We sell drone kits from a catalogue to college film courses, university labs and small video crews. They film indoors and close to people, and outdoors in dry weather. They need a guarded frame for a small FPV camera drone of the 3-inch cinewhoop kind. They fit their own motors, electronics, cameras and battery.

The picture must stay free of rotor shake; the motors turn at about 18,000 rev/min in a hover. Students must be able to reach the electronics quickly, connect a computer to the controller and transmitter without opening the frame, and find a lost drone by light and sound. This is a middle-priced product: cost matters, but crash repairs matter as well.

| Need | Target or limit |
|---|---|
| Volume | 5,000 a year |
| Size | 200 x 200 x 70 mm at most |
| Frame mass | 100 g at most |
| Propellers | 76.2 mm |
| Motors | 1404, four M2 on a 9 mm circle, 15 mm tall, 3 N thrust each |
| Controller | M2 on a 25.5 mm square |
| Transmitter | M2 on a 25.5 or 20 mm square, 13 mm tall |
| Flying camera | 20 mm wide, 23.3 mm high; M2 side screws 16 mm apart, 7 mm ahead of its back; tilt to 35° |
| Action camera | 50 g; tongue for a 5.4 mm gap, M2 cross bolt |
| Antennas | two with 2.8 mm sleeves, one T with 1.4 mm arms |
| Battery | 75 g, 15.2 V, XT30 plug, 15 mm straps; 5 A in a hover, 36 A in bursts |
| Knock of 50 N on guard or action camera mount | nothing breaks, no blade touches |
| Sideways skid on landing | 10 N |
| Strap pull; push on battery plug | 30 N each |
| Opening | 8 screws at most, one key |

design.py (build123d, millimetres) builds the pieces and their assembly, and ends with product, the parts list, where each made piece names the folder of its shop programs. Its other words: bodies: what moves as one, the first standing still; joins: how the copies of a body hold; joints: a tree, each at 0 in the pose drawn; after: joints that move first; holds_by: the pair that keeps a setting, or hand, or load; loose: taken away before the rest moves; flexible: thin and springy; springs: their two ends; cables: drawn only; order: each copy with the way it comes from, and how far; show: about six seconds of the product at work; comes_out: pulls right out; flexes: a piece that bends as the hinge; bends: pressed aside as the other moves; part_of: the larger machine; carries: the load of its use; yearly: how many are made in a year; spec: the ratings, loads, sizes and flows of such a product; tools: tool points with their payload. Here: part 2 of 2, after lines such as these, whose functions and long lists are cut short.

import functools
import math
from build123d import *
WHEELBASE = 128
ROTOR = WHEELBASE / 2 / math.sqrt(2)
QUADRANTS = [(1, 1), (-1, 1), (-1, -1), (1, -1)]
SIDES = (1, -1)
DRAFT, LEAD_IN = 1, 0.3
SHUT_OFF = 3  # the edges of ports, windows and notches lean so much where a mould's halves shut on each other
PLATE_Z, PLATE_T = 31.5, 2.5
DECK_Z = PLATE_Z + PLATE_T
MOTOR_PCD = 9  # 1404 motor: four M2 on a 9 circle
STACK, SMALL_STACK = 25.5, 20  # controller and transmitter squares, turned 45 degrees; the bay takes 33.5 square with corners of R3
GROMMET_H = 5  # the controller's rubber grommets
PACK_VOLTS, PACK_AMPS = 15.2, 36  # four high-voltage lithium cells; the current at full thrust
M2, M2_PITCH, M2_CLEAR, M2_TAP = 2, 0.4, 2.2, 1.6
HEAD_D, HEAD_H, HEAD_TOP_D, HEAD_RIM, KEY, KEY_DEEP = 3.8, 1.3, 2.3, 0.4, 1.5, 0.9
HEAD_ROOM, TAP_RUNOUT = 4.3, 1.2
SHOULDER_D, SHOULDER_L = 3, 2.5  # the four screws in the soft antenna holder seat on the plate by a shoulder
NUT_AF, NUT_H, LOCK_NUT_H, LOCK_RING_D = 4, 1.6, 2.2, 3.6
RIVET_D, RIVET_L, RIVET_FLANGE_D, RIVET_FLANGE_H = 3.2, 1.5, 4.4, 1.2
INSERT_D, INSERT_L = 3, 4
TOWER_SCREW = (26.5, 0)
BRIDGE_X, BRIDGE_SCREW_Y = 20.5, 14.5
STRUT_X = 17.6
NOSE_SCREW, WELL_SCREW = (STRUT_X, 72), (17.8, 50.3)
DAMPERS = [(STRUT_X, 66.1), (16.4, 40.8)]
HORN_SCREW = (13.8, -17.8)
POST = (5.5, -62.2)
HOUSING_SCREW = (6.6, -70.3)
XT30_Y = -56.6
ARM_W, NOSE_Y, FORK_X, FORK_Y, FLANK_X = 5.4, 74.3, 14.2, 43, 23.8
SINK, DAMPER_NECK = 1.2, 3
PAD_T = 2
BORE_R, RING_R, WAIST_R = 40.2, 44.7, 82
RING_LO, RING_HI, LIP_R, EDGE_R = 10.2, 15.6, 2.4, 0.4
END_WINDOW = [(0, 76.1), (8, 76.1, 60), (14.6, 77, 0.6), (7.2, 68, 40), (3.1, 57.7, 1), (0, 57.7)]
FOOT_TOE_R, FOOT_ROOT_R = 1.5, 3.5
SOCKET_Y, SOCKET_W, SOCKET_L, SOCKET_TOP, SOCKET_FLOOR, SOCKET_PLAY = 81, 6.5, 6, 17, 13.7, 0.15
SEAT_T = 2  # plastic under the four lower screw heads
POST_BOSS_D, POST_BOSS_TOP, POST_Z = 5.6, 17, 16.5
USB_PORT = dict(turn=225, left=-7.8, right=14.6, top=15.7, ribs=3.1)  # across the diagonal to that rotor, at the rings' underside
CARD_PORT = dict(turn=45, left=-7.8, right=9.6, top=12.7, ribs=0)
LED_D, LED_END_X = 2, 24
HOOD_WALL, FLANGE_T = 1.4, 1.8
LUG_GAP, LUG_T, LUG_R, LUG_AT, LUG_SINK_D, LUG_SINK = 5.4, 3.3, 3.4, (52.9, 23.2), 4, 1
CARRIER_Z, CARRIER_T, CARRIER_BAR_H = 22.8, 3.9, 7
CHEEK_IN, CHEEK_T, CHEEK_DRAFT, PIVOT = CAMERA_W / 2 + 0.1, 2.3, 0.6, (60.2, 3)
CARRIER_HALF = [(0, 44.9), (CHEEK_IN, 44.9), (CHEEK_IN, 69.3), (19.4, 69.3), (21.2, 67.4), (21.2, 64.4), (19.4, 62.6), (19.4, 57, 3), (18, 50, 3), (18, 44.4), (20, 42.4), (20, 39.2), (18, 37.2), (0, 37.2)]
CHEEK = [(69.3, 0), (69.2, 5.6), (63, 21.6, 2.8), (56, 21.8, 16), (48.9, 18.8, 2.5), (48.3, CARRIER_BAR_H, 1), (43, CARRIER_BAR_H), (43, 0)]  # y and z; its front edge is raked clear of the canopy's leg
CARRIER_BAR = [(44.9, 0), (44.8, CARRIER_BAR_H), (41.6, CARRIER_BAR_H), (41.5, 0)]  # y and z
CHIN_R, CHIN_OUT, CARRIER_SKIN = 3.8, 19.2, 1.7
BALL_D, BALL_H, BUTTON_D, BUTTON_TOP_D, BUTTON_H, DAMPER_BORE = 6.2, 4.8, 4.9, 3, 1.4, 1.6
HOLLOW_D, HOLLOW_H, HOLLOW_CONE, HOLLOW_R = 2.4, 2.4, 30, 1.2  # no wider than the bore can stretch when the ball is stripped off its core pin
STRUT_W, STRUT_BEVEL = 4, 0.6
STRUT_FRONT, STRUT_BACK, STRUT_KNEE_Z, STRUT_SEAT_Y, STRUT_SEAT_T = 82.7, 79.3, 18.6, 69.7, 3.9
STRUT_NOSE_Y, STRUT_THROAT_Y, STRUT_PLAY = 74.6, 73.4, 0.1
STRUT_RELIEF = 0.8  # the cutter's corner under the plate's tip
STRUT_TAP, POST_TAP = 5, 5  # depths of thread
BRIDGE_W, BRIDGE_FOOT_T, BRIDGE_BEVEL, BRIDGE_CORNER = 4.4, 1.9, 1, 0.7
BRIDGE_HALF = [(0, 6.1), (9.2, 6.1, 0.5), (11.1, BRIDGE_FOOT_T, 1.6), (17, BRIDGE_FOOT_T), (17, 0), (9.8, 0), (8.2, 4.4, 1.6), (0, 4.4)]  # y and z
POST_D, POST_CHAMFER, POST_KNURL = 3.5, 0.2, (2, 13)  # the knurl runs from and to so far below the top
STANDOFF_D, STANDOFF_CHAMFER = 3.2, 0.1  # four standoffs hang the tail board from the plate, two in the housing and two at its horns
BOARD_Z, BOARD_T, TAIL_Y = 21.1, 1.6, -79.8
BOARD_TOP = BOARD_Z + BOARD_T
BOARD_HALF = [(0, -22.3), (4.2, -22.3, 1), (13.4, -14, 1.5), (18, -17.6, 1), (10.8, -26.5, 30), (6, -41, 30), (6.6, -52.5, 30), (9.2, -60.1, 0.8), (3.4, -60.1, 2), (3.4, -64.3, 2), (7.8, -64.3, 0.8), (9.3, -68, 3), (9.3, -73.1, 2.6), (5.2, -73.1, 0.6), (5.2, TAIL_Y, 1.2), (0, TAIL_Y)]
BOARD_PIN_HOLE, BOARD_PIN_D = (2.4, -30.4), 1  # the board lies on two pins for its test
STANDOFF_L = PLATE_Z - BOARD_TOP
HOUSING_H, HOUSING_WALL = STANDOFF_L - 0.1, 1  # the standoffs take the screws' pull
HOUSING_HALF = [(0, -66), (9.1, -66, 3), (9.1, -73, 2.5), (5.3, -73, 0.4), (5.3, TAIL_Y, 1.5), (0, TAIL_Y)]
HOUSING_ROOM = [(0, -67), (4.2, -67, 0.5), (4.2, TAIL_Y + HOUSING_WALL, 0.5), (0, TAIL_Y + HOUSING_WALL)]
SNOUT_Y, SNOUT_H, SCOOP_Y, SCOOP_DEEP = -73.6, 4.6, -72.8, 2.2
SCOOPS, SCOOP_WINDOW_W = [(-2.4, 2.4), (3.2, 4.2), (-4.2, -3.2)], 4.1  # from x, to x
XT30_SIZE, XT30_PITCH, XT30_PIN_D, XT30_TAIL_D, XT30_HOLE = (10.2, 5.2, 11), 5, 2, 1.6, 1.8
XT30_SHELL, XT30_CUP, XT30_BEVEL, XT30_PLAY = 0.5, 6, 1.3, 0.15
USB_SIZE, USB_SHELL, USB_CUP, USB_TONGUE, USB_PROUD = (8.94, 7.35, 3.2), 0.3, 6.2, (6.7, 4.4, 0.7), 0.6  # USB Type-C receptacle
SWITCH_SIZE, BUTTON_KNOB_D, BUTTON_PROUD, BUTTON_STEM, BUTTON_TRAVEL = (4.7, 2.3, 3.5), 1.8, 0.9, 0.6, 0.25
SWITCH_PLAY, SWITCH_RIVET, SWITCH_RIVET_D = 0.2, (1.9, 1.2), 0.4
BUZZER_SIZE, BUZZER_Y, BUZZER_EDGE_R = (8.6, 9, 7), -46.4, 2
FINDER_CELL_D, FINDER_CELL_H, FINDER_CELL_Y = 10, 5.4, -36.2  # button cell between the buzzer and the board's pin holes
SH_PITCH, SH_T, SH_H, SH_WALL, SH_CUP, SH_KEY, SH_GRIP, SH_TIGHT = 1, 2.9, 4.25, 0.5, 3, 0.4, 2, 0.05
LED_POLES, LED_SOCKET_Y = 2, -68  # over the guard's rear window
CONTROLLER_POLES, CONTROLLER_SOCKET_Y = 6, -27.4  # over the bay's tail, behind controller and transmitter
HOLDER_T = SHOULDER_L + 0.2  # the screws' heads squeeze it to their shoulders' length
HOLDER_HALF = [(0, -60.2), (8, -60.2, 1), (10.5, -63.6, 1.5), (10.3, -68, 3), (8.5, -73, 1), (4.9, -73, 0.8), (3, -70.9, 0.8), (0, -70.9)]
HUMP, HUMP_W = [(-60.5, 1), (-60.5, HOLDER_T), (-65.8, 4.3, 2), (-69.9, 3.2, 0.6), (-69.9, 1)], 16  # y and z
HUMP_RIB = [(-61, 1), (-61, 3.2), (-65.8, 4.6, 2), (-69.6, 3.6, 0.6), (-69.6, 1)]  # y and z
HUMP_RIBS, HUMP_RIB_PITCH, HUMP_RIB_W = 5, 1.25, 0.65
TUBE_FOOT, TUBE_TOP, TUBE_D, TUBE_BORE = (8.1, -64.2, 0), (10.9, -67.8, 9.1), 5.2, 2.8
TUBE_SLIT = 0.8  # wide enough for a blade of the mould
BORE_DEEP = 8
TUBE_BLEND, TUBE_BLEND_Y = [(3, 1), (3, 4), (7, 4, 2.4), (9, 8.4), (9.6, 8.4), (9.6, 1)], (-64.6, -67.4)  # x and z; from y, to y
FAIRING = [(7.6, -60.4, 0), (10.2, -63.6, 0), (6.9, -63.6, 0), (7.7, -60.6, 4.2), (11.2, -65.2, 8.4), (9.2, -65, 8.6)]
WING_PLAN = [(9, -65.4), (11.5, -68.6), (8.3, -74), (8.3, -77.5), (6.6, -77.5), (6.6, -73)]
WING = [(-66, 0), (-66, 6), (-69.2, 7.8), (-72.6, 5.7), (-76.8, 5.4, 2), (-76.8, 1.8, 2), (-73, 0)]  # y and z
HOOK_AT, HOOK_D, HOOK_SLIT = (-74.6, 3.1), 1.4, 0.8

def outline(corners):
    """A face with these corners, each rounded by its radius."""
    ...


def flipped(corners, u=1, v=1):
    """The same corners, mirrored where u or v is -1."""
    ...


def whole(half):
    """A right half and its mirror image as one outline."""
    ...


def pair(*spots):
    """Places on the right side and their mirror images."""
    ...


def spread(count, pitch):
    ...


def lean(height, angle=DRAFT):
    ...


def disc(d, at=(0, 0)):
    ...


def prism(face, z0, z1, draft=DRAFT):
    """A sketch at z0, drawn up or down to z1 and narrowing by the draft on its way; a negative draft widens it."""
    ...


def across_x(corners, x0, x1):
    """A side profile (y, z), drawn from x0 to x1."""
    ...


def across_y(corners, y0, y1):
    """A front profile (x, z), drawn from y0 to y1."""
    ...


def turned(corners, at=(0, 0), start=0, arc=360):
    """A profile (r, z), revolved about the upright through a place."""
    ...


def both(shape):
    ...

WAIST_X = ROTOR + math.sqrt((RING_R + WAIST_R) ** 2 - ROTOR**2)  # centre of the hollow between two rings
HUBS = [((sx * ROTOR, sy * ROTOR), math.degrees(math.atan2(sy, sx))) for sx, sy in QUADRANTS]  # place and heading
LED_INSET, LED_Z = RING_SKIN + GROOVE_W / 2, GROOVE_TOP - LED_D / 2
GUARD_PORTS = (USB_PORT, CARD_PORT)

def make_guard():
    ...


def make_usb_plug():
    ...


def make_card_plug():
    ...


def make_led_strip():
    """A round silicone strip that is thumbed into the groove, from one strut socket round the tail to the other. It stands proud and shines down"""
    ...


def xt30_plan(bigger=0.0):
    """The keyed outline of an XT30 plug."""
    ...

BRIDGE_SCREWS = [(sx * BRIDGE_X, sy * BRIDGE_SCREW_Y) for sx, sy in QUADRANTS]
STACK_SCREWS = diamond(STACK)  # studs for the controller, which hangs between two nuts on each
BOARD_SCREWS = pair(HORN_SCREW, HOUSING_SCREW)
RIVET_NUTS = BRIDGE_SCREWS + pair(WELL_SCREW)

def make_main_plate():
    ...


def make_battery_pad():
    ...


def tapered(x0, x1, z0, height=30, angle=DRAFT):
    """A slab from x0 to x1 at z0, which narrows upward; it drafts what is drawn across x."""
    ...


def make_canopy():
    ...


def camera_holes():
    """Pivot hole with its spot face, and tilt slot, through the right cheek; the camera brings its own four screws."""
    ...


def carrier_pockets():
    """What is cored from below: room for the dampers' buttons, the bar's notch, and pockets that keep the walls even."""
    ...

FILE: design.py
@functools.cache
def make_camera_carrier():
    inner, outer = CHEEK_IN, CHEEK_IN + CHEEK_T
    y, z = PIVOT
    with BuildPart() as cheek:
        add(across_x(CHEEK, inner - 1, outer + 1))
        add(tapered(inner, outer, 0, angle=CHEEK_DRAFT), mode=Mode.INTERSECT)
    with BuildPart() as chin:
        extrude(Plane.YZ.offset(inner) * disc(2 * CHIN_R, PIVOT), CHIN_OUT - inner, dir=(1, 0, 0))
        split(bisect_by=Plane.XY, keep=Keep.BOTTOM)
    scallop = [(y - HEAD_ROOM / 2, z - HEAD_ROOM / 2, HEAD_ROOM / 2 - 0.1), (y + HEAD_ROOM / 2, z - HEAD_ROOM / 2, HEAD_ROOM / 2 - 0.1), (y + HEAD_ROOM / 2 + 0.2, 2 * CARRIER_T), (y - HEAD_ROOM / 2 - 0.2, 2 * CARRIER_T)]
    with BuildPart() as carrier:
        add(prism(outline(whole(CARRIER_HALF)), 0, CARRIER_T, CHEEK_DRAFT))
        add(both(across_x(scallop, inner + 1, 2 * inner + CHEEK_T)), mode=Mode.SUBTRACT)
        add(both(cheek.solid()) + both(chin.solid()))
        add(across_x(CARRIER_BAR, -inner - 1, inner + 1))
        add(carrier_pockets(), mode=Mode.SUBTRACT)
        with Locations(*[(*at, CARRIER_T) for at in pair(*DAMPERS)]):
            Hole(DAMPER_NECK / 2, CARRIER_T)
        add([hole for right in camera_holes() for hole in both(right)], mode=Mode.SUBTRACT)
    return carrier.part


def damper_bore():
    """Half the damper's hollow (r, z), from its middle up"""
    r, top = DAMPER_BORE / 2, BALL_H / 2 + PLATE_T + BUTTON_H
    return [(r, top), (r, HOLLOW_H / 2 + (HOLLOW_D / 2 - r) / lean(1, HOLLOW_CONE)), (HOLLOW_D / 2, HOLLOW_H / 2, HOLLOW_R)]


def make_damper():
    """A hollow ball with a neck and a button at each end; its origin is the ball's centre."""
    ball, neck = BALL_H / 2, BALL_H / 2 + PLATE_T
    half = [(BALL_D / 2, ball, 1.5), (DAMPER_NECK / 2, ball), (DAMPER_NECK / 2, neck), (BUTTON_D / 2, neck), (BUTTON_D / 2, neck + 0.3), (BUTTON_TOP_D / 2, neck + BUTTON_H), *damper_bore()]
    with BuildPart() as damper:
        revolve(Plane.XZ * outline(half + flipped(half[::-1], v=-1)), Axis.Z)
    return damper.part


# ================================================================ aluminium pieces
STRUT_SEAT = (NOSE_SCREW[1] - SOCKET_Y, PLATE_Z - SOCKET_FLOOR)  # y and z of the upper thread's mouth


def strut_profile():
    """The strut's side (y, z), from the middle of its foot."""
    at = lambda y, z: (y - SOCKET_Y, z - SOCKET_FLOOR)
    under, shoulder = PLATE_Z - STRUT_SEAT_T, NOSE_Y + STRUT_PLAY
    with BuildSketch() as side:
        with BuildLine():
            Polyline(at(STRUT_BACK, STRUT_KNEE_Z), at(STRUT_BACK, SOCKET_FLOOR), at(STRUT_FRONT, SOCKET_FLOOR), at(STRUT_FRONT, STRUT_KNEE_Z))
            TangentArc(at(STRUT_FRONT, STRUT_KNEE_Z), at(STRUT_NOSE_Y, DECK_Z), tangent=(0, 1))
            Polyline(at(STRUT_NOSE_Y, DECK_Z), at(shoulder, DECK_Z), at(shoulder, PLATE_Z))
            RadiusArc(at(shoulder, PLATE_Z), at(shoulder - 2 * STRUT_RELIEF, PLATE_Z), STRUT_RELIEF)
            Polyline(at(shoulder - 2 * STRUT_RELIEF, PLATE_Z), at(STRUT_SEAT_Y, PLATE_Z), at(STRUT_SEAT_Y, under), at(STRUT_THROAT_Y, under))
            TangentArc(at(STRUT_BACK, STRUT_KNEE_Z), at(STRUT_THROAT_Y, under), tangent=(0, 1))
        make_face()
    return side.face()


def strut_bow():
    """The strut's front edge, which is bevelled on both sides."""
    edges = strut_profile().edges()
    return [edges.sort_by(Axis.X)[-1], edges.filter_by(GeomType.CIRCLE).sort_by(SortBy.RADIUS)[-1]]


def make_front_strut():
    leg, bow = strut_bow()
    w, b, front = STRUT_W / 2, STRUT_BEVEL, STRUT_FRONT - SOCKET_Y
    knee = STRUT_KNEE_Z - SOCKET_FLOOR
    bevel = Pos(0, 0, knee) * outline([(w + b, front + b), (w + b, front - 2 * b), (w - 2 * b, front + b)])
    hub = Axis((0, bow.arc_center.X, bow.arc_center.Y), (1, 0, 0))
    with BuildPart() as strut:
        extrude(Plane.YZ * strut_profile(), w, both=True)
        add(both(Solid.extrude(bevel, (0, 0, -knee))) + both(Solid.revolve(bevel, 70, hub)), mode=Mode.SUBTRACT)
        with Locations((0, *STRUT_SEAT)):
            Hole(M2 / 2, STRUT_SEAT_T)
        with Locations(Plane.XY.reverse()):
            Hole(M2 / 2, STRUT_TAP)
            Hole(M2_TAP / 2, STRUT_TAP + TAP_RUNOUT)
    return strut.part


def make_strap_bridge():
    """It stands along y, with its bevelled side toward +x."""
    w, top, end = BRIDGE_W / 2, BRIDGE_HALF[0][1], BRIDGE_HALF[3][0]
    with BuildPart() as bridge:
        extrude(Plane.YZ * outline(whole(BRIDGE_HALF)), w, both=True)
        chamfer([e for e in bridge.edges().filter_by(Axis.Z) if abs(e.center().Y) > end - 0.01], BRIDGE_CORNER)
        extrude(Plane.XZ * outline([(w, top), (w - BRIDGE_BEVEL, top), (w, top - BRIDGE_BEVEL)]), end, both=True, mode=Mode.SUBTRACT)
        with Locations(*[(0, side * BRIDGE_SCREW_Y, BRIDGE_FOOT_T) for side in SIDES]):
            Hole(M2_CLEAR / 2)
    return bridge.part


POST_L = PLATE_Z - POST_Z


def make_tail_post():
    with BuildPart() as post:
        Cylinder(POST_D / 2, POST_L, align=(Align.CENTER, Align.CENTER, Align.MIN))
        chamfer(post.edges().filter_by(GeomType.CIRCLE), POST_CHAMFER)
        with Locations(Plane.XY.reverse(), Plane.XY.offset(POST_L)):
            Hole(M2 / 2, POST_TAP)
            Hole(M2_TAP / 2, POST_TAP + TAP_RUNOUT)
    return post.part


def make_board_standoff():
    with BuildPart() as standoff:
        Cylinder(STANDOFF_D / 2, STANDOFF_L, align=(Align.CENTER, Align.CENTER, Align.MIN))
        chamfer(standoff.edges().filter_by(GeomType.CIRCLE), STANDOFF_CHAMFER)
        Hole(M2 / 2)
    return standoff.part


# ================================================================ tail
XT30_PINS = [(side * XT30_PITCH / 2, XT30_Y) for side in SIDES]

def make_tail_board():
    with BuildPart() as board:
        extrude(outline(whole(BOARD_HALF)), BOARD_T)
        with Locations(*[(*at, BOARD_T) for at in BOARD_SCREWS]):
            Hole(M2_CLEAR / 2)
        with Locations(*[(*at, BOARD_T) for at in pair(BOARD_PIN_HOLE)]):
            Hole(BOARD_PIN_D / 2)
        with Locations(*[(*at, BOARD_T) for at in XT30_PINS]):
            Hole(XT30_HOLE / 2)
    return board.part


def over_scoop(lower=0.0):
    """All above the floor of the scoops in the snout, lowered by so much."""
    front, rear = HOUSING_H - SCOOP_DEEP - lower, SNOUT_H + 0.6 - lower
    return across_x([(SCOOP_Y + lower, front), (TAIL_Y - 1, rear), (TAIL_Y - 1, 2 * HOUSING_H), (SCOOP_Y + lower + 0.2, 2 * HOUSING_H)], -HOUSING_H, HOUSING_H)


@functools.cache
def housing_skin():
    slope = Plane((0, SNOUT_Y, HOUSING_H), z_dir=(0, SNOUT_H - HOUSING_H, SNOUT_Y - TAIL_Y))
    with BuildPart() as skin:
        add(prism(outline(whole(HOUSING_HALF)), 0, HOUSING_H, 0.6))
        split(bisect_by=slope, keep=Keep.BOTTOM)
        fillet([e for e in skin.faces().filter_by(slope)[0].edges() if e.center().Y < SNOUT_Y - 0.1], EDGE_R)
        for x0, x1 in SCOOPS:
            add(prism(outline([(x0, SNOUT_Y + 2), (x1, SNOUT_Y + 2), (x1, TAIL_Y - 1), (x0, TAIL_Y - 1)]), HOUSING_H, 0) & over_scoop(), mode=Mode.SUBTRACT)
    return skin.part


@functools.cache
def housing_room():
    """The housing's hollow with its window into the middle scoop, the switch's notch and the bores for the standoffs."""
    w, d, h = SWITCH_SIZE
    ceiling = HOUSING_H - HOUSING_WALL
    with BuildPart() as room:
        add(prism(outline(whole(HOUSING_ROOM)), 0, ceiling, 0.6))
        add(over_scoop(HOUSING_WALL), mode=Mode.SUBTRACT)
        add(prism(outline([(sx * SCOOP_WINDOW_W / 2, SCOOP_Y + 0.8 + sy) for sx, sy in QUADRANTS]), ceiling, 0, -SHUT_OFF))
        add(prism(outline([(sx * (w / 2 + SWITCH_PLAY), TAIL_Y + d / 2 + sy * (d / 2 + 0.1)) for sx, sy in QUADRANTS]), h + SWITCH_PLAY, 0, -SHUT_OFF))
    r = STANDOFF_D / 2 + 0.05
    bore = [(0, 0), (r + lean(HOUSING_H, 0.6), 0), (r, HOUSING_H), (0, HOUSING_H)]
    return [room.solid(), *(turned(bore, at) for at in pair(HOUSING_SCREW))]


def make_tail_housing():
    with BuildPart() as housing:
        add(housing_skin())
        add(housing_room(), mode=Mode.SUBTRACT)
    return housing.part


TUBE_AXIS = (Vector(TUBE_TOP) - Vector(TUBE_FOOT)).normalized()
TUBE_PLANE = Plane(TUBE_TOP, x_dir=Vector(0, 0, -1).cross(TUBE_AXIS).cross(-TUBE_AXIS), z_dir=-TUBE_AXIS)  # x runs down the mouth
TUBE_L = (Vector(TUBE_TOP) - Vector(TUBE_FOOT)).length


def lead_slit():
    """The slit down the right tube's overhanging side, which the antenna's lead is pressed through."""
    outward = Plane(TUBE_FOOT, x_dir=(TUBE_AXIS.X, TUBE_AXIS.Y, 0))
    w = TUBE_SLIT / 2
    blade = prism(outward * outline([(0, -w), (TUBE_L, -w), (TUBE_L, w), (0, w)]), 0, TUBE_L + 1, 0.6)
    return blade.split(Plane(TUBE_FOOT, z_dir=TUBE_PLANE.x_dir))


def tube_bores(beyond=0.0):
    """Both antenna sockets with their lead-ins; each is formed by a slanting core pin."""
    r = TUBE_BORE / 2
    pin = [(0, -beyond - 0.1), (r + LEAD_IN, -beyond - 0.1), (r + LEAD_IN, 0), (r, LEAD_IN), (r - lean(BORE_DEEP, 0.6), BORE_DEEP, 0.4), (0, BORE_DEEP)]
    return both(TUBE_PLANE * turned(pin))


@functools.cache
def make_antenna_holder():
    with BuildPart() as tube:
        extrude(TUBE_PLANE * disc(TUBE_D), TUBE_L + TUBE_BORE)
        fillet(tube.faces().sort_by(Axis.Z)[-1].edges(), LEAD_IN)
    with BuildPart() as rib:
        add(across_x(HUMP_RIB, -HUMP_RIB_W / 2, HUMP_RIB_W / 2))
        fillet([e for e in rib.edges() if abs((e % 0.5).X) < 0.1 and e.center().Z > 1.1], HUMP_RIB_W / 2 - 0.05)
    with BuildPart() as horn:
        add(across_x(WING, 0, HUMP_W))
        add(prism(outline(WING_PLAN), -1, TUBE_L, 0), mode=Mode.INTERSECT)
        with BuildSketch(Plane.YZ):
            with Locations(HOOK_AT):
                Circle(HOOK_D / 2)
                Rectangle(HOOK_SLIT, TUBE_L, align=(Align.CENTER, Align.MIN))
        extrude(amount=HUMP_W, mode=Mode.SUBTRACT)
        add([tube.solid(), across_y(TUBE_BLEND, *TUBE_BLEND_Y)])
        ConvexPolyhedron(FAIRING, align=None)
        split(bisect_by=Plane.XY)
    with BuildPart() as holder:
        extrude(outline(whole(HOLDER_HALF)), HOLDER_T)
        add(across_x(HUMP, -HUMP_W / 2, HUMP_W / 2))
        add([Pos(x, 0) * rib.solid() for x in spread(HUMP_RIBS, HUMP_RIB_PITCH)])
        add(both(horn.solid()))
        add(both(lead_slit()) + tube_bores(), mode=Mode.SUBTRACT)
        with Locations(*[(*at, TUBE_L) for at in pair(POST, HOUSING_SCREW)]):
            CounterBoreHole(SHOULDER_D / 2, HEAD_ROOM / 2 - 0.1, TUBE_L - HOLDER_T)
    return holder.part


# ================================================================ bought parts
def make_screw(length, shoulder=0):
    """M2 button head with a 1.5 hexagon socket. A shoulder is part of the length."""
    neck = [(M2 / 2, -shoulder), (SHOULDER_D / 2, -shoulder), (SHOULDER_D / 2, 0)] if shoulder else [(M2 / 2, 0)]
    with BuildPart() as screw:
        revolve(Plane.XZ * outline([(HEAD_TOP_D / 2, HEAD_H), (0, HEAD_H), (0, -length), (M2 / 2 - 0.2, -length), (M2 / 2, 0.2 - length), *neck, (HEAD_D / 2, 0), (HEAD_D / 2, HEAD_RIM)]), Axis.Z)
        with BuildSketch(Plane.XY.offset(HEAD_H)):
            RegularPolygon(KEY / 2, 6, major_radius=False)
        extrude(amount=-KEY_DEEP, mode=Mode.SUBTRACT)
    return screw.part


def make_nut():
    with BuildPart() as nut:
        with BuildSketch():
            RegularPolygon(NUT_AF / 2, 6, major_radius=False)
            Circle(M2 / 2, mode=Mode.SUBTRACT)
        extrude(amount=NUT_H)
    return nut.part


def make_lock_nut():
    """Its nylon ring keeps it set against a soft grommet, where it can't be drawn tight."""
    with BuildPart() as nut:
        add(make_nut())
        extrude(disc(LOCK_RING_D), LOCK_NUT_H)
        Hole(M2 / 2)
    return nut.part


def make_rivet_nut():
    """Its knurled shank rises from z = 0 into the plate."""
    with BuildPart() as nut:
        revolve(Plane.XZ * outline([(M2 / 2, RIVET_L), (RIVET_D / 2 - 0.2, RIVET_L), (RIVET_D / 2, RIVET_L - 0.3), (RIVET_D / 2, 0), (RIVET_FLANGE_D / 2, 0), (RIVET_FLANGE_D / 2, -RIVET_FLANGE_H), (M2 / 2, -RIVET_FLANGE_H)]), Axis.Z)
    return nut.part


def make_insert():
    with BuildPart() as insert:
        with BuildSketch():
            Circle(INSERT_D / 2)
            Circle(M2 / 2, mode=Mode.SUBTRACT)
        extrude(amount=-INSERT_L)
    return insert.part


def make_xt30_shell():
    height = XT30_SIZE[2]
    with BuildPart() as shell:
        extrude(xt30_plan(), height)
        extrude(Pos(0, 0, height) * xt30_plan(-XT30_SHELL), -XT30_CUP, mode=Mode.SUBTRACT)
        with Locations(*[(x, 0, height) for x, _ in XT30_PINS]):
            Hole(XT30_TAIL_D / 2)
    return shell.part


def make_xt30_pin():
    """One of the plug's two gilded pins."""
    cup, tip = XT30_SIZE[2] - XT30_CUP, XT30_SIZE[2] - 1.2
    with BuildPart() as pin:
        revolve(Plane.XZ * outline([(0, -BOARD_T - 0.8), (XT30_TAIL_D / 2, -BOARD_T - 0.8), (XT30_TAIL_D / 2, cup), (XT30_PIN_D / 2, cup), (XT30_PIN_D / 2, tip, 0.7), (0, tip)]), Axis.Z)
    return pin.part


def make_usb_socket():
    """It hangs under z = 0, its mouth at y = 0 and toward -y."""
    width, length, height = USB_SIZE
    mouth = Plane.XZ.shift_origin((0, 0, -height / 2))
    with BuildPart() as socket:
        with BuildSketch(mouth):
            RectangleRounded(width, height, 1.3)
        extrude(amount=-length)
        with BuildSketch(mouth):
            RectangleRounded(width - 2 * USB_SHELL, height - 2 * USB_SHELL, 1.3 - USB_SHELL)
        extrude(amount=-USB_CUP, mode=Mode.SUBTRACT)
        with Locations((0, USB_CUP - USB_TONGUE[1] / 2, -height / 2)):
            Box(*USB_TONGUE)
    return socket.part


def make_boot_switch():
    """Its face is at y = 0, toward -y."""
    with BuildPart() as switch:
        Box(*SWITCH_SIZE, align=(Align.CENTER, Align.MIN, Align.MIN))
        with Locations(Plane.XZ.shift_origin((0, 0, SWITCH_SIZE[2] / 2))):
            Hole(BUTTON_KNOB_D / 2 + 0.05, BUTTON_STEM + BUTTON_TRAVEL)
            with Locations(*[(sx * SWITCH_RIVET[0], sy * SWITCH_RIVET[1]) for sx, sy in QUADRANTS]):
                Hole(SWITCH_RIVET_D / 2, 0.2)
    return switch.part


def make_boot_button():
    with BuildPart() as button:
        with BuildSketch(Plane.XZ.shift_origin((0, 0, SWITCH_SIZE[2] / 2)).offset(-BUTTON_STEM)):
            Circle(BUTTON_KNOB_D / 2)
        extrude(amount=BUTTON_STEM + BUTTON_PROUD)
        fillet(button.faces().sort_by(Axis.Y)[0].edges(), 0.2)
    return button.part


def make_buzzer():
    with BuildPart() as buzzer:
        Box(*BUZZER_SIZE, align=(Align.CENTER, Align.CENTER, Align.MIN))
        fillet(buzzer.faces().sort_by(Axis.Z)[-1].edges().filter_by(Axis.Y), BUZZER_EDGE_R)
        with Locations((0, 0, BUZZER_SIZE[2])):
            Hole(0.7, 1.5)
    return buzzer.part


def make_finder_cell():
    with BuildPart() as cell:
        Cylinder(FINDER_CELL_D / 2, FINDER_CELL_H, align=(Align.CENTER, Align.CENTER, Align.MIN))
        fillet(cell.edges().filter_by(GeomType.CIRCLE), EDGE_R)
    return cell.part


def sh_nose(poles, wider=0.0):
    """Plan of a JST SH plug's nose, keyed by two cut corners."""
    w, d = (poles + 1) * SH_PITCH / 2 + wider / 2, SH_T / 2 - SH_WALL
    return outline(whole([(0, d), (w, d), (w, SH_KEY - d), (w - SH_KEY, -d), (0, -d)]))


def make_socket(poles):
    """A top-entry JST SH socket. It hangs under z = 0, open downward."""
    with BuildPart() as socket:
        Box((poles + 1) * SH_PITCH + 2 * SH_WALL, SH_T, SH_H, align=(Align.CENTER, Align.CENTER, Align.MAX))
        extrude(Pos(0, 0, -SH_H) * sh_nose(poles), SH_CUP, mode=Mode.SUBTRACT)
    return socket.part


def make_led_plug():
    """Its origin is the middle of the socket's mouth."""
    with BuildPart() as plug:
        extrude(sh_nose(LED_POLES, SH_TIGHT), SH_CUP)
        chamfer(plug.faces().sort_by(Axis.Z)[-1].edges(), LEAD_IN)
        Box((LED_POLES + 2) * SH_PITCH, SH_T, SH_GRIP, align=(Align.CENTER, Align.CENTER, Align.MAX))
    return plug.part


# ================================================================ assembly
DOWN = Rot(180, 0, 0)
SINK_Z = DECK_Z - SINK
DAMPER_Z = PLATE_Z - BALL_H / 2
LED_PLUG_Z = BOARD_Z - SH_H

if __name__ == "__main__":
    m2x5, m2x6, m2x8, m2x12 = (make_screw(length) for length in (5, 6, 8, 12))
    shoulder_screw = make_screw(SHOULDER_L + 6, SHOULDER_L)
    strut, bridge, post, damper = make_front_strut(), make_strap_bridge(), make_tail_post(), make_damper()
    nut, lock_nut, rivet_nut, insert = make_nut(), make_lock_nut(), make_rivet_nut(), make_insert()
    standoff, xt30_pin = make_board_standoff(), make_xt30_pin()
    assembly = Compound(children=[
        Location() * make_guard(),  # Guard-1
        Rot(0, 0, USB_PORT["turn"]) * make_usb_plug(),  # USB port plug-1
        Rot(0, 0, CARD_PORT["turn"]) * make_card_plug(),  # Card port plug-1
        Pos(0, 0, LED_Z) * make_led_strip(),  # LED strip-1
        *[Pos(*at, PLATE_Z) * insert for at in pair(TOWER_SCREW)],  # Tower insert
        Pos(0, 0, PLATE_Z) * make_main_plate(),  # Main plate-1
        Pos(0, 0, DECK_Z) * make_battery_pad(),  # Battery pad-1
        *[Pos(side * BRIDGE_X, 0, DECK_Z) * Rot(0, 0, 90 - 90 * side) * bridge for side in SIDES],  # Strap bridge
        *[Pos(*at, PLATE_Z) * rivet_nut for at in RIVET_NUTS],  # Rivet nut
        *[Pos(*at, DECK_Z + BRIDGE_FOOT_T) * m2x6 for at in BRIDGE_SCREWS],  # Bridge screw
        *[Pos(*at, SINK_Z) * m2x12 for at in STACK_SCREWS],  # Stack screw
        *[Pos(*at, PLATE_Z - NUT_H) * nut for at in STACK_SCREWS],  # Stack nut
        *[Pos(*at, PLATE_Z - NUT_H - GROMMET_H) * DOWN * lock_nut for at in STACK_SCREWS],  # Controller nut
        Pos(0, 0, DECK_Z) * make_canopy(),  # Canopy-1
        *[Pos(*at, DECK_Z + FLANGE_T) * m2x6 for at in pair(WELL_SCREW)],  # Canopy screw
        *[Pos(*at, DECK_Z + FLANGE_T) * m2x8 for at in pair(NOSE_SCREW)],  # Nose screw
        *[Pos(side * STRUT_X, SOCKET_Y, SOCKET_FLOOR) * strut for side in SIDES],  # Front strut
        Pos(0, 0, CARRIER_Z) * make_camera_carrier(),  # Camera carrier-1
        *[Pos(*at, DAMPER_Z) * damper for at in pair(*DAMPERS)],  # Damper
        Pos(0, 0, DECK_Z) * make_antenna_holder(),  # Antenna holder-1
        *[Pos(*at, POST_Z) * post for at in pair(POST)],  # Tail post
        *[Pos(*at, DECK_Z + SHOULDER_L) * shoulder_screw for at in pair(POST)],  # Post screw
        Pos(0, 0, BOARD_TOP) * make_tail_housing(),  # Tail housing-1
        *[Pos(*at, DECK_Z + SHOULDER_L) * shoulder_screw for at in pair(HOUSING_SCREW)],  # Housing screw
        *[Pos(*at, SINK_Z) * m2x6 for at in pair(HORN_SCREW)],  # Horn screw
        Pos(0, 0, BOARD_Z) * make_tail_board(),  # Tail board-1
        *[Pos(*at, BOARD_TOP) * standoff for at in BOARD_SCREWS],  # Board standoff
        *[Pos(*at, BOARD_Z) * DOWN * m2x5 for at in BOARD_SCREWS],  # Board screw
        Pos(0, XT30_Y, BOARD_TOP) * make_xt30_shell(),  # XT30 shell-1
        *[Pos(*at, BOARD_TOP) * xt30_pin for at in XT30_PINS],  # XT30 pin
        Pos(0, TAIL_Y - USB_PROUD, BOARD_Z) * make_usb_socket(),  # USB socket-1
        Pos(0, TAIL_Y, BOARD_TOP) * make_boot_switch(),  # Boot switch-1
        Pos(0, TAIL_Y, BOARD_TOP) * make_boot_button(),  # Boot button-1
        Pos(0, BUZZER_Y, BOARD_TOP) * make_buzzer(),  # Buzzer-1
        Pos(0, FINDER_CELL_Y, BOARD_TOP) * make_finder_cell(),  # Finder cell-1
        Pos(0, CONTROLLER_SOCKET_Y, BOARD_Z) * make_socket(CONTROLLER_POLES),  # Controller socket-1
        Pos(0, LED_SOCKET_Y, BOARD_Z) * make_socket(LED_POLES),  # LED socket-1
        Pos(0, LED_SOCKET_Y, LED_PLUG_Z) * make_led_plug(),  # LED plug-1
        *[Pos(*at, SINK_Z) * m2x6 for at in pair(TOWER_SCREW)],  # Tower screw
        *[Pos(side * STRUT_X, SOCKET_Y, SOCKET_FLOOR - SEAT_T) * DOWN * m2x6 for side in SIDES],  # Strut screw
        *[Pos(*at, POST_Z - SEAT_T) * DOWN * m2x6 for at in pair(POST)],  # Keel screw
    ])


def thread(male, z0, z1):
    return {"male": male, "d": M2, "pitch": M2_PITCH, "from": [0, 0, z0], "to": [0, 0, z1]}


def screw(length, shoulder=0):
    kind = f"shoulder screw M2x{length}, shoulder {SHOULDER_D}x{shoulder}," if shoulder else f"screw M2x{length}"
    return {"bought": f"button head {kind} with locking patch", "material": "bolt steel 23MnB4", "finish": "chrome", "threads": [thread(True, -shoulder, -shoulder - length)]}


def made(folder, material, finish, **more):
    return {"folder": folder, "material": material, "finish": finish, **more}


def copies(name, count=2):
    return [f"{name}-{k + 1}" for k in range(count)]


ORANGE, BLACK, RUBBER, ANODISED = "#f0843f plastic", "#2b2b2d plastic", "black rubber", "#333336 anodised aluminium"
UP, BELOW = [0, 0, 1], [0, 0, -1]
PLUG_WAYS = [[math.cos(math.radians(port["turn"])), math.sin(math.radians(port["turn"])), 0] for port in GUARD_PORTS]
NOD = 2  # degrees that the camera carrier rocks on its dampers
UNDO = 12 * 360
BATTERY_KG, ACTION_CAMERA_KG, THRUST, PULL_OUT = 0.075, 0.05, 3, 40  # thrust in N a rotor; pull-out from a dive in m/s2
KNOCK, SKID, STRAP_PULL, PLUG_PUSH = 50, 10, 30, 30  # N: on ring, strut and lug; sideways on a foot; on a bridge; on the XT30
UNPLUG = SH_CUP + 0.5
# The LED lead is one short bend inside the guard's rear window, below the rings' top; its plug is pulled before the frame is opened
LED_LEAD = [
    ["LED plug", [0, LED_SOCKET_Y, LED_PLUG_Z - SH_GRIP], BELOW],
    ["guard", [0, LED_SOCKET_Y - 4.4, RING_LO - 0.2], [0, -1, 0]],
    ["guard", [0, -END_WINDOW[0][1], LED_Z], [0, -1, 0]],
    ["guard", [0, WAIST_R - WAIST_X + LED_INSET + LED_D / 2, LED_Z], [0, -1, 0]],
]
CLOSING_SCREWS = [  # joint, copy, the body that has its thread, place, way out
    (f"{side} {name.lower()}", copy, on, [*at, z], way)
    for name, spot, z, on, way in (("Tower screw", TOWER_SCREW, SINK_Z, "guard", UP), ("Strut screw", (STRUT_X, SOCKET_Y), SOCKET_FLOOR - SEAT_T, "upper frame", BELOW), ("Keel screw", POST, POST_Z - SEAT_T, "upper frame", BELOW))
    for side, copy, at in zip(("right", "left"), copies(name), pair(spot))
]
UPPER_FRAME = [
    *[f"{name}-1" for name in ("Main plate", "Battery pad", "Canopy", "Antenna holder", "Tail housing", "Tail board", "XT30 shell", "USB socket", "Boot switch", "Buzzer", "Finder cell", "LED socket", "Controller socket")],
    *[copy for name in ("Strap bridge", "Front strut", "Tail post", "XT30 pin", "Canopy screw", "Nose screw", "Post screw", "Housing screw", "Horn screw") for copy in copies(name)],
    *[copy for name in ("Damper", "Bridge screw", "Stack screw", "Stack nut", "Controller nut", "Board standoff", "Board screw") for copy in copies(name, 4)],
    *copies("Rivet nut", len(RIVET_NUTS)),
]


def put(names, way, travel=10):
    return {"put": names, "from": way, "travel": travel}


product = {
    "name": "3-inch cinewhoop frame kit",
    "yearly": 5000,
    "part_of": "FPV camera drone",
    "pieces": {
        "Guard": made("guard", "PA6-GF30", ORANGE),
        "USB port plug": made("usb_plug", "silicone", RUBBER),
        "Card port plug": made("card_plug", "silicone", RUBBER),
        "Main plate": made("main_plate", "phenolic laminate", "#38383a plastic"),
        "Battery pad": made("battery_pad", "rubber EPDM", "#454547 rubber"),
        "Strap bridge": made("strap_bridge", "aluminium 7075-T6", ANODISED),
        "Canopy": made("canopy", "PA6", ORANGE),
        "Front strut": made("front_strut", "aluminium 7075-T6", ANODISED),
        "Camera carrier": made("camera_carrier", "PA6", BLACK),
        "Damper": made("damper", "silicone", RUBBER),
        "Antenna holder": made("antenna_holder", "TPU", BLACK),
        "Tail post": made("tail_post", "aluminium 6061-T6", ANODISED),
        "Board standoff": made("board_standoff", "aluminium 6061-T6", ANODISED),
        "Tail housing": made("tail_housing", "PA6", BLACK),
        "Tail board": made("tail_board", "FR4", "#1c1e1c plastic"),
        "LED strip": {"bought": f"round flexible COB LED strip {LED_D} mm in silicone, 5 V 3 W", "material": "silicone", "finish": "white plastic", "grams": 2, "flexible": True},
        "XT30 shell": {"bought": "XT30UPB-M plug 30 V 15 A", "material": "PA6", "finish": BLACK, "grams": 0.4},
        "XT30 pin": {"bought": "XT30UPB-M plug 30 V 15 A", "material": "brass C360", "finish": "brass", "grams": 0.25},
        "USB socket": {"bought": "USB-C receptacle, 16 pins", "material": "stainless steel 304", "finish": "stainless steel", "grams": 0.5},
        "Boot switch": {"bought": "side-push tactile switch 12 V 50 mA", "material": "stainless steel 304", "finish": "stainless steel", "grams": 0.1},
        "Boot button": {"bought": "side-push tactile switch 12 V 50 mA", "material": "PA6", "finish": "light grey plastic", "grams": 0.01},
        "Buzzer": {"bought": "self-driven magnetic buzzer 5 V 30 mA", "material": "PBT-GF30", "finish": BLACK, "grams": 0.8},
        "Finder cell": {"bought": "rechargeable lithium button cell 1054 with solder tabs, 3.7 V 40 mAh", "material": "stainless steel 304", "finish": "stainless steel", "grams": 1.3},
        "Controller socket": {"bought": f"JST SH top-entry socket, {CONTROLLER_POLES} poles, 50 V 1 A", "material": "PA6", "finish": BLACK, "grams": 0.1},
        "LED socket": {"bought": f"JST SH top-entry socket, {LED_POLES} poles, 50 V 1 A", "material": "PA6", "finish": BLACK, "grams": 0.05},
        "LED plug": {"bought": f"JST SH plug, {LED_POLES} poles, 50 V 1 A", "material": "PA6", "finish": BLACK, "grams": 0.05},
        "Tower insert": {"bought": f"INSERT M2x{INSERT_L}"},
        "Rivet nut": {"bought": "knurled rivet nut M2", "material": "mild steel S235", "finish": "zinc steel", "threads": [thread(False, RIVET_L, -RIVET_FLANGE_H)]},
        "Stack nut": {"bought": "ISO4032 M2"},
        "Controller nut": {"bought": "ISO10511 M2"},
        "Board screw": screw(5),
        **{name: screw(6) for name in ("Bridge screw", "Horn screw", "Canopy screw", "Tower screw", "Strut screw", "Keel screw")},
        "Nose screw": screw(8),
        "Stack screw": screw(12),
        **{name: screw(6, SHOULDER_L) for name in ("Post screw", "Housing screw")},
    },
    "bodies": {
        "guard": ["Guard-1", "LED strip-1", *copies("Tower insert")],
        "upper frame": UPPER_FRAME,
        "camera carrier": ["Camera carrier-1"],
        "boot button": ["Boot button-1"],
        "USB plug": ["USB port plug-1"],
        "card plug": ["Card port plug-1"],
        "LED plug": ["LED plug-1"],
        **{name: [copy] for name, copy, *_ in CLOSING_SCREWS},
    },
    "joins": [
        ["LED strip-1", "Guard-1", "press"],
        ["Battery pad-1", "Main plate-1", "glue"],
        *[[copy, "Guard-1", "press"] for copy in copies("Tower insert")],  # melted in by their knurls
        *[[copy, "Main plate-1", "press"] for copy in copies("Rivet nut", len(RIVET_NUTS))],
        *[[copy, "Main plate-1", "snap"] for copy in copies("Damper", 4)],
        ["Damper-3", "Camera carrier-1", "snap"],
        *[[copy, "Tail board-1", "solder"] for copy in [*copies("XT30 pin"), "USB socket-1", "Boot switch-1", "Buzzer-1", "Finder cell-1", "LED socket-1", "Controller socket-1"]],
    ],
    "joints": [
        {"name": "camera nod", "type": "hinge", "on": "upper frame", "moves": "camera carrier", "at": [*DAMPERS[1], DAMPER_Z], "axis": [1, 0, 0], "range": [-NOD, NOD], "flexes": "Damper-3"},
        {"name": "boot", "type": "slide", "on": "upper frame", "moves": "boot button", "at": [0, TAIL_Y, BOARD_TOP + SWITCH_SIZE[2] / 2], "axis": [0, 1, 0], "range": [0, BUTTON_TRAVEL]},
        *[{"name": name, "type": "slide", "on": "guard", "moves": name, "at": [v * (WHEELBASE / 2 - BORE_R) for v in way[:2]] + [RING_LO], "axis": way, "range": [0, 15], "loose": True} for name, way in zip(("USB plug", "card plug"), PLUG_WAYS)],
        {"name": "LED plug", "type": "slide", "on": "guard", "moves": "LED plug", "at": [0, LED_SOCKET_Y, LED_PLUG_Z], "axis": BELOW, "range": [0, UNPLUG], "comes_out": True, "holds_by": ["LED plug-1", "LED socket-1"]},
        *[{"name": name, "type": "screw", "on": on, "moves": name, "at": at, "axis": way, "pitch": M2_PITCH, "range": [0, UNDO], "comes_out": True} for name, _, on, at, way in CLOSING_SCREWS],
        {"name": "release", "type": "slide", "on": "guard", "moves": "upper frame", "at": [0, 0, PLATE_Z], "axis": UP, "range": [0, 25], "comes_out": True, "holds_by": "hand", "after": {"LED plug": UNPLUG, **{name: UNDO for name, *_ in CLOSING_SCREWS}}},
    ],
    "bends": [[copy, "Camera carrier-1"] for copy in copies("Damper", 4)],
    "springs": [{"copy": copy, "from": ["upper frame", [*at, PLATE_Z]], "to": ["camera carrier", [*at, PLATE_Z - BALL_H]]} for copy, at in zip(copies("Damper", 4), pair(*DAMPERS))],
    # Pack: 15.2 V, from the XT30 plug through the tail board's soft start to the two wire pads for the buyer's controller.
    # It gives 5 A in a hover and 36 A at full thrust. The board bears 36 A for good, the plug for the seconds of a punch-out.
    # That path is unfused, since a blown fuse would drop the aircraft; watching current and pack voltage is left to the buyer's controller.
    # 5 V, 2 A, from the board's converter behind a 1 A fuse: the buzzer (30 mA, on the board) and the LED strip (0.6 A, by the flat two-core lead below).
    # The same 5 V charges the finder cell at 20 mA, and so does the USB socket's. Without either, a small step-up converter feeds buzzer and strip from it in turn, 30 mA each; holding the boot button cuts it off.
    # USB 5 V, 0.5 A, and data pass a TVS array at the USB socket. With boot button and buzzer line they leave by the controller socket, for the controller's own lead;
    # that is plugged with the guard off, and rises between the board's horns.
    "cables": [{"d": 0.8, "finish": "black rubber", "through": LED_LEAD}],
    "tools": [{"on": "Canopy-1", "at": [0, LUG_AT[0], DECK_Z + LUG_AT[1]], "payload_kg": ACTION_CAMERA_KG}, {"on": "Battery pad-1", "at": [0, 0, DECK_Z + PAD_T], "payload_kg": BATTERY_KG}],
    "carries": [{"on": ["Battery pad-1"], "newtons": BATTERY_KG * PULL_OUT}, {"on": ["Canopy-1"], "newtons": ACTION_CAMERA_KG * PULL_OUT}],
    "spec": {
        "size": [180, 180, 61], "grams": 96, "volts": PACK_VOLTS,
        "mates": [["Main plate-1", f"PCD {MOTOR_PCD}"], ["Main plate-1", f"holes {STACK}"], ["Guard-1", f"holes {STACK}"], ["Guard-1", f"holes {SMALL_STACK}"]],
        "loads": [
            *[{"on": "Main plate-1", "newtons": THRUST, "way": UP, "at": [*hub, PLATE_Z]} for hub, _ in HUBS],
            {"on": "Guard-1", "newtons": KNOCK, "way": [0, -1, 0], "at": [ROTOR, ROTOR + RING_R, (RING_LO + RING_HI) / 2]},
            {"on": "Guard-1", "newtons": SKID, "way": [-1, 0, 0], "at": [WAIST_X - WAIST_R, 0, FOOT_TOE_R]},
            {"on": "Front strut-1", "newtons": KNOCK, "way": [0, -1, 0], "at": [STRUT_X, STRUT_FRONT, STRUT_KNEE_Z]},
            {"on": "Canopy-1", "newtons": KNOCK, "way": [0, -1, 0], "at": [(LUG_GAP + LUG_T) / 2, LUG_AT[0] + LUG_R, DECK_Z + LUG_AT[1]]},
            {"on": "Strap bridge-1", "newtons": STRAP_PULL, "way": UP, "at": [BRIDGE_X, 0, DECK_Z + BRIDGE_HALF[-1][1]]},
            {"on": "Tail board-1", "newtons": PLUG_PUSH, "way": BELOW, "at": [0, XT30_Y, BOARD_TOP]},
        ],
    },

    "order": [
        {"group": "carrier", "steps": [
            {"put": ["Camera carrier-1"]},
            put(copies("Damper", 4), UP, 12),
        ]},
        {"group": "tail", "steps": [
            {"put": ["Tail board-1"]},
            put(["USB socket-1", "LED socket-1", "Controller socket-1"], BELOW),
            put(["XT30 shell-1", *copies("XT30 pin")], UP),
            put(["Boot switch-1", "Boot button-1"], UP),
            put(["Buzzer-1"], UP),
            put(["Finder cell-1"], UP),
        ]},
        {"group": "upper frame", "steps": [
            {"put": ["Main plate-1"]},
            put(copies("Rivet nut", len(RIVET_NUTS)), BELOW),
            put(copies("Stack screw", len(STACK_SCREWS)), UP, 15),
            put(copies("Stack nut", len(STACK_SCREWS)), BELOW, 15),
            put(copies("Controller nut", len(STACK_SCREWS)), BELOW),
            put(copies("Strap bridge"), UP),
            put(copies("Bridge screw", len(BRIDGE_SCREWS)), UP),
            put(["Battery pad-1"], UP),
            put(["@carrier"], BELOW, 25),
            put(["Canopy-1"], UP, 20),
            put(copies("Canopy screw"), UP, 20),
            put(copies("Front strut"), BELOW),
            put(copies("Nose screw"), UP, 20),
            put(["Antenna holder-1"], UP),
            put(copies("Board standoff", len(BOARD_SCREWS)), BELOW),
            put(copies("Horn screw") + copies("Housing screw"), UP, 20),
            put(["Tail housing-1"], BELOW, 15),
            put(["@tail"], BELOW, 20),
            put(copies("Board screw", len(BOARD_SCREWS)), BELOW),
            put(copies("Tail post"), BELOW, 20),
            put(copies("Post screw"), UP, 20),
        ]},
        {"put": ["Guard-1"]},
        put(copies("Tower insert"), UP),
        put(["LED strip-1"], BELOW, 15),
        put(["USB port plug-1"], PLUG_WAYS[0], 15),
        put(["Card port plug-1"], PLUG_WAYS[1], 15),
        put(["@upper frame"], UP, 30),
        put(["LED plug-1"], BELOW, 12),
        put(copies("Tower screw"), UP),
        put(copies("Strut screw") + copies("Keel screw"), BELOW, 12),
    ],
    "show": [
        {"light": True, "seconds": 0.4},
        {"move": {"camera nod": NOD}, "seconds": 0.3},
        {"move": {"camera nod": -NOD, "boot": BUTTON_TRAVEL}, "seconds": 0.4},
        {"move": {"camera nod": 0, "boot": 0}, "seconds": 0.3},
        {"move": {"USB plug": 15, "card plug": 15, "LED plug": UNPLUG}, "seconds": 0.8},
        {"move": {name: UNDO for name, *_ in CLOSING_SCREWS}, "seconds": 1.2},
        {"move": {"release": 25}, "seconds": 1.3},
        {"move": {"release": 0}, "seconds": 1},
        {"move": {"USB plug": 0, "card plug": 0, "LED plug": 0, **{name: 0 for name, *_ in CLOSING_SCREWS}}, "seconds": 0.8},
    ],
}
